Subject: Right-hand tool holder for small lathes

Hello,

We sell tooling to workshops that run small lathes and gang-tool machines. They keep asking for an external turning tool holder that can finish profiled steel parts in one pass, without a second tool for the awkward corners. We expect to sell 10,000 a year.

It must follow contours that fall at up to 25 degrees to the spindle axis. It must also cut reliefs into shoulders that lean back by up to 25 degrees and are 1.5 mm deep, measured radially. The heaviest cut is 1.5 mm deep at 0.2 mm a turn, in steel.

Our customers' tool posts and presets follow ISO 5610. That fixes a 12 x 12 mm shank, the tip 12 mm above the base and 16 mm from the far flank. Their presets also need 100 mm overall length. The post grips everything beyond 20 mm from the tip, so that length must be plain shank.

An operator should get a fresh cutting edge in under a minute, with the holder still in the post. The new tip should come back within 0.1 mm in both slide directions. Cutting edges must be catalogue items. The holder lives in water-based coolant and hot chips, and spends its weekends in damp shops.

Complete and ready to cut, it should cost us no more than 25 euros to make.

We are a mid-sized toolmaker with turning, grinding, sawing, wire erosion, milling, presswork, heat treatment and surface finishing. We do not mill hardened steel. Forgings, castings, sintered parts and fasteners come from regular suppliers.

Regards,
Product management

## Design

**What the cut asks of the tool**

The heaviest cut has a section of 1.5 x 0.2 = 0.3 mm2. At about 2,000 N/mm2 for steel, that puts 600 N straight down on the tip. I take 250 N against the feed and 150 N back along the shank with it; these two are estimates. With 20 mm of overhang, the shank carries about 12 N m.

Positions below count from the tip: X along the shank, Y across it towards the far flank, Z up from the base.

**Sharing 90 degrees between two slopes**

Between a square shoulder and the turned surface there are 90 degrees. The cutting corner takes some of that, and the rest is clearance on either side. The brief wants 25 degrees on both sides, so the corner can be 40 degrees at most.

- A 55 degree insert is stronger, but leaves only 17.5 degrees a side.
- A 35 degree insert leaves 55 degrees, or 27.5 a side when shared equally.
- The same insert at a 93 degree approach would follow steeper falling contours, but could lean only 3 degrees into a shoulder.

So the insert has a 35 degree corner and stands at a 117.5 degree approach. Its long diagonal then lies at 45 degrees to the shank.

**Which insert fits a 12 mm shank**

The common sizes have inscribed circles of 6.35 and 9.525 mm. At 45 degrees, the spare corner of the larger one would lie about 21 mm across from the tip, outside the far flank at 16. The smaller one ends at 13.9 mm, so it is the choice: VCGT 110304, 3.18 mm thick, with 7 degree flanks and two usable corners.

The tolerance class follows from the 0.1 mm return. A circle error reaches the tip multiplied by 1/sin 17.5, or 3.3, along the diagonal.

- Class M, at ±0.05 mm, can move the tip 0.1 x 3.3 x 0.71 = 0.23 mm in each slide direction from one insert to the next. That is too much.
- Class G, at ±0.025 mm, halves this to 0.12 mm between the smallest and the largest insert, still slightly over the target. Turning the same insert round adds none of it. The instructions therefore have the presets corrected to a 6.35 mm circle, from the measured size of the insert they were taken with: in each slide direction by 3.3 x 0.71 = 2.3 times the difference. Circle size then moves any class G tip at most 0.025 x 3.3 x 0.71 = 0.06 mm from them. The corner's own tolerance, also ±0.025 mm, and the seating come on top; repeated insert changes must show whether the total stays within 0.1 mm.

**One screw that pulls down and back**

A top clamp would add pieces and stand in the path of the chips. A screw through the insert's own hole does the job with one bought part, which also suits the cost aim. I leave out a shim as well: one 3 mm thick would leave only 5.8 mm of steel below it, against 8.82 mm without.

The screw is M2.5 x 7 with a 60 degree cone. Its tapped hole stands 0.12 mm nearer the apex of the pocket than the insert's hole. The cone therefore meets the rear of the seat first and wedges the insert into the vee as it presses it down. A larger offset is hardly possible: the thread passes the 2.8 mm bore with 0.15 mm of room all round, and the offset uses 0.12 of it.

For the head to move over, the screw must lean and spring. A counterbore 2.8 mm wide and 1.1 mm deep leaves about 3.4 mm free between the seat and the first thread. The thread is engaged 2.5 mm at first touch and 2.7 mm when tight, or about one diameter.

At 1 N m I expect about 1,600 N of preload, still to be tested. Along the diagonal, the steel nose ends 1.33 mm behind the very tip and 8.4 mm in front of the screw. Holding the insert down against the main force needs 600 x 1.33 / 8.4 = 95 N.

**A pocket that touches only where it should**

The floor lies at 12 - 3.18 = 8.82 mm, which puts the cutting edge level with the top of the shank. Two walls form a 35 degree vee. The feed and back forces both push into it.

- The walls lean 7 degrees, like the flanks. Upright walls would bear on the insert's sharp top edges.
- The rim is broken by 0.2 mm, to stay off the spare edges.
- In their lowest 1.4 mm the walls stand upright, 0.17 mm clear of the insert at the floor, so contact stays high on the flanks.
- A round-ended relief 3.2 mm wide keeps the rounded tip of the spare corner at least 1.2 mm from steel. A stock end mill can cut it.

**Steel kept out of the cut**

The insert's flanks fall in by 3.18 x tan 7 = 0.39 mm. The steel nose is upright and set 0.4 mm inside the cutting edges, so it supports nearly the whole underside without standing proud. An upright nose needs no tilted milling.

Its rounded end starts 0.94 mm behind the tip in both directions. A 25 degree relief 1.5 mm deep leans back 1.5 x tan 25 = 0.70 mm, so the steel clears it at any work diameter.

**Strength through pocket and shank**

At the clamp, 12,000 N mm over 12³/6 = 288 mm3 gives 42 N/mm2. The pocket is worse. Suppose it cut the whole width down to 8.82 mm as far as the end of the relief, at X 15.2. Then 600 x 15.2 / 156 = 58 N/mm2. Side forces and twist bring this to roughly 100 N/mm2, about a tenth of the yield of hardened 42CrMo4. That leaves out fatigue and the pocket's foot corners, which are still drawn sharp: they need a small radius, within the 0.17 mm clearance, and a fatigue sum before release. A 6 mm radius joins nose and shank, so that the neck is no sharp notch in hardening.

**Making the body: soft milling, then the furnace**

The body is one piece of 42CrMo4. The nose stands only 3 mm outside the shank's near flank, so about a fifth of the bar's width is lost along the shank. At 10,000 a year that hardly pays for a forging die, so we saw flat bar and mill it.

The base comes first. Then the top, head, pocket and screw hole are cut in one holding, because the draw depends on the distance from hole to walls. A wall error of 0.015 mm becomes 0.05 mm along the diagonal, so I hold the walls to that. The screw hole goes right through, which lets chips fall out.

We do not mill hardened steel, so the seat is finished soft. The body is then oil quenched and tempered to 40 to 45 HRC, to resist dents in the pocket. A trial batch must show whether the walls keep their 0.015 mm through this; if not, the soft sizes must allow for the change. Base and flanks are ground afterwards; the wheel can run off the base and the far flank, and on the near flank it stops short of the nose. Tumbling and black oxide finish it, since the oxide adds hardly any thickness to thread or pocket.

The shank edges carry 0.3 mm chamfers. The head's top falls 0.3 mm towards the far flank and ends in a step at X 17.5.

**Putting it together**

1. Clean the pocket and gauge the thread.
2. Lay the insert in, chip groove up, and push it into the vee by hand.
3. Grease the screw's thread and cone with anti-seize, start it by hand and tighten to 1 N m.
4. Try floor and walls with a feeler, then measure tip height, offset and length.
5. Oil the tool and cap the tip.

**Check against the brief**

| Target | Verdict |
| --- | --- |
| Falling contours, 25 degrees | Met: 27.5 |
| Shoulder reliefs, 25 degrees, 1.5 mm deep | Met: 27.5 degrees; steel starts 0.94 mm back, 0.70 needed |
| Cut of 1.5 mm at 0.2 mm a turn | Body roughly 100 N/mm2, a tenth of yield, but fatigue at the pocket corners not yet worked out; screw preload to be tested |
| Shank 12 x 12, length 100, tip 12 high and 16 across | Met as nominal sizes |
| Plain shank beyond 20 mm | Met: the head ends at 17.5 |
| Fresh edge in under a minute, in the post | To be tested; one screw, six turns of thread |
| Tip back within 0.1 mm | Not yet shown. With the presets corrected to a 6.35 mm circle, circle size leaves 0.06; corner and seating errors are to be measured. Uncorrected, it can miss: 0.12 between the smallest and largest class G insert; turning the same insert round adds none of it |
| Catalogue cutting edges | Met |
| Coolant and damp | To be tested; the oxide protects only while oiled |
| 25 euros | Not costed, to be done with insert and screw included before release; served by bar stock, no shim or top clamp, and one milled piece |

Weak spots that remain:

- Tolerances can move the screw offset anywhere from 0.03 to 0.21 mm. Near the low end the screw may not draw the insert home, hence the push by hand. Near the high end the screw must lean to enter and may take a slight set, so it is a wear part. Its neck springs only about 0.02 mm over the free 3.4 mm before it yields; play in the thread has to give the rest. Both ends stay open until offset, tolerances and thread play are matched.
- The steel between relief and far flank is 0.8 mm thick, less at its chamfered top. No wall contact bears on it.
- Outward facing cuts are limited to 0.9 mm by the upright nose. We have yet to ask product management whether the 1.5 mm cut is also faced outward; if so, the nose must be relieved.
- The insert's thickness tolerance adds to tip height, which is set at the post.

design.py (build123d, millimetres) builds the pieces and their assembly, and ends with product, the parts list, where each made piece names the folder of its shop programs. Its other words: bodies: what moves as one, the first standing still; joints: a tree, each at 0 in the pose drawn; after: joints that move first; holds_by: the pair that keeps a setting, or hand, or load; stops: copies that meet at the end of a range; order: each copy with the way it comes from, and how far; show: about six seconds of the product at work; stands: false if it is held, hung or bolted down; mounted: what a wall, door or bench holds; comes_out: pulls right out; part_of: the larger machine; yearly: how many are made in a year; spec: the ratings, loads, sizes and flows of such a product; turn: leaves its place by turning; tolerances: datums, sizes and fits that matter, by piece.

FILE: design.py
"""Right-hand external turning tool holder, 117.5 degree approach, with a screw-clamped 35 degree insert."""
from math import acos, cos, degrees, radians, sin, tan

from build123d import *


# Insert, bought: ISO 1832 VCGT 110304, class G (ground all round, circle within 0.025)
IC = 6.35  # inscribed circle
INSERT_T = 3.18
CORNER = 35
CLEARANCE = 7
NOSE_R = 0.4
LAND = 0.1  # flat behind the cutting edge, narrower than the chip is thick
RAKE, RAMP = 20, 32  # the chip groove's slope down, and its back wall that curls the chip
GROOVE_DEPTH, GROOVE_R = 0.2, 0.2
MOUTH_D = 4
BORE_D, BORE_H = 2.8, 1.3  # ISO 6987 hole: its plain part
FLARE_R = 2  # its convex seat, on which a leaning head still bears all round

# Screw, bought: M2.5 x 7, 6g, class 12.9, socket ISO 10664 size 8, tightened to 1 N m
THREAD_D, PITCH = 2.5, 0.45
SCREW_L, THREAD_L = 7, 3.5  # the thread ends below the insert
NECK_D = 2.2
CONE = 60  # under the head
HEAD_D, HEAD_H = 3.5, 0.75
CROWN_R = 0.35
LOBES_D, SOCKET_D = 2.4, 1.75
LOBE_R, FLUTE_R = 0.2, 0.5
SOCKET_DEPTH = 1
POINT = 0.25  # chamfer that starts the thread

# Body: ISO 5610 square shank. X and Y count from the cutting tip, Z from the base.
SHANK = 12
LENGTH = 100
TIP_OFFSET = 16  # tip to far flank, ISO 5610
APPROACH = 117.5
SETBACK = 0.4  # the upright steel nose stands inside the cutting edges: it clears cuts 2.3 deep, 0.9 facing outward
NECK_R = 6  # between nose and shank
EDGE_BREAK = 0.3  # along the shank
HEAD_L = 17.5
STEP_DEPTH, STEP_W = 0.3, 9  # the head's top falls toward the far flank
HEAD_BREAK = 0.4
RELIEF_W, RELIEF_AT = 3.2, 9.4  # room round the spare corner
WALL_BREAK = 0.2  # keeps the walls off the spare edges
WALL_FOOT = 1.4  # below this the walls stand upright, clear of the flanks
DRAW = 0.12  # the screw stands toward the apex and draws the insert into the vee
FREE_D, FREE_DEPTH, FREE_MOUTH = 2.8, 1.1, 3  # counterbore that lets the screw lean and spring by DRAW
TAP_DRILL, TAP_DEPTH = 2.05, 6.5  # 6H; the tap's lead ends well past the screw

HALF = radians(CORNER / 2)
LEAN = tan(radians(CLEARANCE))
CONE_SLOPE = tan(radians(CONE / 2))
DIAGONAL = 180 - APPROACH - CORNER / 2  # the insert's long diagonal to the shank
NEAR_FLANK = TIP_OFFSET - SHANK
FLOOR = SHANK - INSERT_T
FOOT_INSET = (INSERT_T - WALL_FOOT) * LEAN
SEAT = Pos(NOSE_R, NOSE_R, FLOOR) * Rot(Z=DIAGONAL) * Pos((IC / 2 - NOSE_R) / sin(HALF), 0)  # the insert's place
SCREW_AXIS = SEAT * Pos(DRAW, 0)
GROOVE_INSET = LAND + GROOVE_DEPTH / tan(radians(RAKE))
FIELD_INSET = GROOVE_INSET + GROOVE_DEPTH / tan(radians(RAMP))
RING_R = BORE_D / 2 + FLARE_R * (1 - cos(radians(CONE / 2)))  # where the cone touches the seat
RING_Z = BORE_H + FLARE_R * sin(radians(CONE / 2))
HEAD_SEAT = RING_Z + (HEAD_D / 2 + DRAW - RING_R) / CONE_SLOPE  # the head's rim above the floor
NECK_Z = -(HEAD_D - NECK_D) / 2 / CONE_SLOPE
TIP_Z = HEAD_H - SCREW_L
THREAD_Z = TIP_Z + THREAD_L


def apex(inset):
    """From the insert's centre to where two lines meet that lie so far inside its edges."""
    return (IC / 2 - inset) / sin(HALF)


def rhombus(inset):
    """The insert's outline, so far inside its edges."""
    x, y = apex(inset), apex(inset) * tan(HALF)
    with BuildSketch() as sketch:
        Polygon((x, 0), (0, y), (-x, 0), (0, -y), align=None)
    return sketch.sketch


def vee(inset):
    """The pocket's outline, open toward the tip."""
    depth = 3 * apex(0)
    x, y = apex(inset), depth * tan(HALF)
    with BuildSketch() as sketch:
        Polygon((x, 0), (x - depth, y), (x - depth, -y), align=None)
    return sketch.sketch


def tapered(outline, depth, angle):
    """A prism that narrows downward from the level of the cutting edges."""
    top = Plane.XY.offset(INSERT_T)
    with BuildPart() as prism:
        with BuildSketch(top):
            add(outline)
        extrude(amount=-depth)
        draft(prism.faces().filter_by(Plane.XY, reverse=True), top, -angle)
    return prism.part


def pocket():
    """Seat for an ISO 1832 VC.. 1103 insert: upright foot, leaning walls, broken rim."""
    with BuildPart() as room:
        extrude(vee(FOOT_INSET), INSERT_T)
        add(tapered(vee(0), INSERT_T - WALL_FOOT, CLEARANCE))
        add(tapered(vee(-WALL_BREAK), 2 * WALL_BREAK, 45))
    return room.part


def body_plan():
    """Shank and nose from above."""
    x, y, _ = (SEAT * Pos(-apex(SETBACK), 0)).position
    front = x + (TIP_OFFSET - y) / tan(radians(DIAGONAL) + HALF)
    neck = x + (NEAR_FLANK - y) / tan(radians(DIAGONAL) - HALF)
    with BuildSketch() as sketch:
        Polygon((x, y), (neck, NEAR_FLANK), (LENGTH, NEAR_FLANK), (LENGTH, TIP_OFFSET), (front, TIP_OFFSET), align=None)
        fillet(sketch.vertices().sort_by_distance((neck, NEAR_FLANK))[0], NECK_R)
        fillet(sketch.vertices().sort_by(Axis.X)[0], NOSE_R)
    return sketch.sketch


def six_lobes():
    with BuildSketch() as sketch:
        Circle(LOBES_D / 2)
        with PolarLocations(SOCKET_D / 2 + FLUTE_R, 6, start_angle=30):
            Circle(FLUTE_R, mode=Mode.SUBTRACT)
        fillet([v for v in sketch.vertices() if abs(v.Y) > 0.01], LOBE_R)
    return sketch.sketch


def make_body():
    with BuildPart() as body:
        extrude(body_plan(), SHANK)
        chamfer([e for e in body.edges().group_by(Axis.Z)[0] if e.center().X < LENGTH - 1], EDGE_BREAK)
        # Chamfers along the top
        with BuildSketch(Plane.YZ):
            with Locations((NEAR_FLANK - EDGE_BREAK, SHANK), (TIP_OFFSET + EDGE_BREAK, SHANK)):
                RegularPolygon(2 * EDGE_BREAK, 4)
        extrude(amount=LENGTH, mode=Mode.SUBTRACT)
        # Step across the head, with its own chamfer
        with BuildSketch(Plane.YZ):
            Polygon((TIP_OFFSET - STEP_W, SHANK), (TIP_OFFSET, SHANK - STEP_DEPTH), (TIP_OFFSET, SHANK), align=None)
            with Locations((TIP_OFFSET, SHANK - STEP_DEPTH)):
                RegularPolygon(HEAD_BREAK, 4)
        extrude(amount=HEAD_L, mode=Mode.SUBTRACT)
        # Pocket, with the relief for the spare corner
        with Locations(SEAT):
            add(pocket(), mode=Mode.SUBTRACT)
        with BuildSketch(Plane(SEAT)):
            SlotCenterPoint((0, 0), (RELIEF_AT, 0), RELIEF_W)
        extrude(amount=INSERT_T, mode=Mode.SUBTRACT)
        # M2.5, drilled through and counterbored
        with Locations(SCREW_AXIS):
            Hole(TAP_DRILL / 2)
            Hole(THREAD_D / 2, TAP_DEPTH)
            CounterSinkHole(FREE_D / 2, FREE_MOUTH / 2, FREE_DEPTH, 90)
    return body.part


def make_insert():
    with BuildPart() as insert:
        add(tapered(rhombus(0), INSERT_T, CLEARANCE))
        fillet(insert.edges().filter_by(Plane.XY, reverse=True), NOSE_R)
        # Chip groove: the rake slope falls from the land, the back wall rises to the flat field
        for rim, mode in ((0, LAND, NOSE_R - LAND), Mode.SUBTRACT), ((0, FIELD_INSET, GROOVE_R), Mode.ADD):
            for depth, inset, radius in rim, (GROOVE_DEPTH, GROOVE_INSET, GROOVE_R):
                with BuildSketch(Plane.XY.offset(INSERT_T - depth)) as level:
                    add(rhombus(inset))
                    fillet(level.vertices(), radius)
            loft(ruled=True, mode=mode)
        # Hole: plain below, flaring to the mouth
        bore, mouth = BORE_D / 2, MOUTH_D / 2
        with BuildSketch(Plane.XZ):
            with BuildLine():
                flare = JernArc((bore, BORE_H), (0, 1), FLARE_R, -degrees(acos(1 - (mouth - bore) / FLARE_R)))
                Polyline(flare @ 1, (mouth, INSERT_T), (0, INSERT_T), (0, 0), (bore, 0), flare @ 0)
            make_face()
        revolve(axis=Axis.Z, mode=Mode.SUBTRACT)
    return insert.part


def make_screw():
    """The origin is where the cone meets the head's rim."""
    r, flank = THREAD_D / 2, (THREAD_D - NECK_D) / 2
    with BuildPart() as screw:
        with BuildSketch(Plane.XZ) as section:
            Polygon((0, TIP_Z), (r - POINT, TIP_Z), (r, TIP_Z + POINT), (r, THREAD_Z - flank), (NECK_D / 2, THREAD_Z),
                    (NECK_D / 2, NECK_Z), (HEAD_D / 2, 0), (HEAD_D / 2, HEAD_H), (0, HEAD_H), align=None)
            fillet(section.vertices().sort_by_distance((HEAD_D / 2, HEAD_H))[0], CROWN_R)
        revolve(axis=Axis.Z)
        with BuildSketch(Plane.XY.offset(HEAD_H)):
            add(six_lobes())
        extrude(amount=-SOCKET_DEPTH, mode=Mode.SUBTRACT)
    return screw.part


ON_EDGE = Rot(X=90)

if __name__ == "__main__":
    assembly = Compound(children=[
        ON_EDGE * make_body(),  # Body-1
        ON_EDGE * SEAT * make_insert(),  # Insert-1
        ON_EDGE * SCREW_AXIS * Pos(Z=HEAD_SEAT) * make_screw(),  # Insert screw-1
    ])

OUT = [0, -1, 0]  # out of the pocket
UNSCREW = 10 * 360  # the screw is out of its thread
LIFT = 4  # the insert is above the walls
THREAD = {"d": THREAD_D, "pitch": PITCH}
HOLE = list(SCREW_AXIS.position)[:2]
MIDDLE = TIP_OFFSET - SHANK / 2
# Where the flanks meet the walls. The vee shifts the insert by 3.3 x their error, so they count from the screw hole.
CONTACTS = [[IC / 2, side * (apex(LEAN) - IC / 2) * tan(HALF), INSERT_T - 1] for side in (1, -1)]
CUTTING_TIP = [NOSE_R, -SHANK, NOSE_R]

product = {
    "name": "External turning tool holder",
    "yearly": 10000,
    "part_of": "lathe",
    "stands": False,
    "mounted": ["Body-1"],  # the tool post clamps the shank
    "pieces": {
        "Body": {"folder": "body", "material": "alloy steel 42CrMo4", "finish": "blackened steel",
                 "threads": [{**THREAD, "male": False, "from": [*HOLE, FLOOR - FREE_DEPTH], "to": [*HOLE, FLOOR - TAP_DEPTH]}]},
        # Class G is drawn home by the screw; a class M insert may lie 0.08 deeper, and is pushed home by hand first
        "Insert": {"bought": "turning insert ISO 1832 VCGT 110304, class G, PVD coated carbide",
                   "material": "tungsten carbide", "finish": "#c9907c pvd", "grams": 2.4},
        "Insert screw": {"bought": "insert screw M2.5 x 7, 60 degree head, T8, class 12.9",
                         "material": "alloy steel 42CrMo4", "finish": "blackened steel", "grams": 0.25,
                         "threads": [{**THREAD, "male": True, "from": [0, 0, THREAD_Z], "to": [0, 0, TIP_Z]}]},
    },
    "bodies": {"holder": ["Body-1"], "insert": ["Insert-1"], "screw": ["Insert screw-1"]},
    "joints": [
        {"name": "clamp", "type": "screw", "on": "holder", "moves": "screw", "at": list((ON_EDGE * SCREW_AXIS).position),
         "axis": OUT, "pitch": PITCH, "range": [0, UNSCREW], "comes_out": True},
        # The freed insert has no guide: fingers lift and turn it, and it seats at 0 and 180 only
        {"name": "index", "type": "turn-slide", "on": "holder", "moves": "insert", "at": list((ON_EDGE * SEAT).position),
         "axis": OUT, "range": {"slide": [0, LIFT], "turn": [0, 180]}, "comes_out": True,
         "after": {"clamp": UNSCREW, "index.slide": LIFT}, "holds_by": ["Insert screw-1", "Insert-1"]},
    ],
    "stops": [{"joint": "clamp", "at": 0, "between": ["Insert screw-1", "Insert-1"]}],
    "show": [
        {"move": {"clamp": UNSCREW}, "seconds": 1.8},
        {"move": {"index.slide": LIFT}, "seconds": 0.6},
        {"move": {"index.turn": 180}, "seconds": 1.2},
        {"move": {"index.slide": 0}, "seconds": 0.6},
        {"move": {"clamp": 0}, "seconds": 1.8},
    ],
    "order": [
        {"put": ["Body-1"]},
        {"put": ["Insert-1"], "from": OUT, "travel": 10},
        {"put": ["Insert screw-1"], "from": OUT, "travel": 10},
    ],
    "tolerances": {
        "Body": {
            "general": "ISO 2768-mK",
            # Base; the tapped hole, cut in one holding with the walls; the far flank, for direction only
            "datums": [[LENGTH / 2, MIDDLE, 0], [*HOLE, FLOOR - TAP_DEPTH / 2], [LENGTH / 2, TIP_OFFSET, SHANK / 2]],
            "features": [{"at": list((SEAT * Pos(IC / 2, 0)).position), "place": 0.05},  # the floor sets the tip's height
                         {"at": [LENGTH / 2, MIDDLE, SHANK], "place": 0.05},
                         *[{"at": [LENGTH / 2, y, SHANK / 2], "place": 0.05} for y in (NEAR_FLANK, TIP_OFFSET)],
                         *[{"at": list((SEAT * Pos(*point)).position), "place": 0.015} for point in CONTACTS]],
        },
    },
    "spec": {
        "size": [LENGTH, SHANK, TIP_OFFSET],
        "grams": 108,
        "mates": [["Body-1", "square shank 12"], ["Insert-1", "VCGT 11"]],
        "loads": [  # a cut 1.5 deep at 0.2 a turn in steel: main, feed and back force
            {"on": "Insert-1", "newtons": 600, "way": [0, 1, 0], "at": CUTTING_TIP},
            {"on": "Insert-1", "newtons": 250, "way": [0, 0, 1], "at": CUTTING_TIP},
            {"on": "Insert-1", "newtons": 150, "way": [1, 0, 0], "at": CUTTING_TIP},
        ],
    },
}
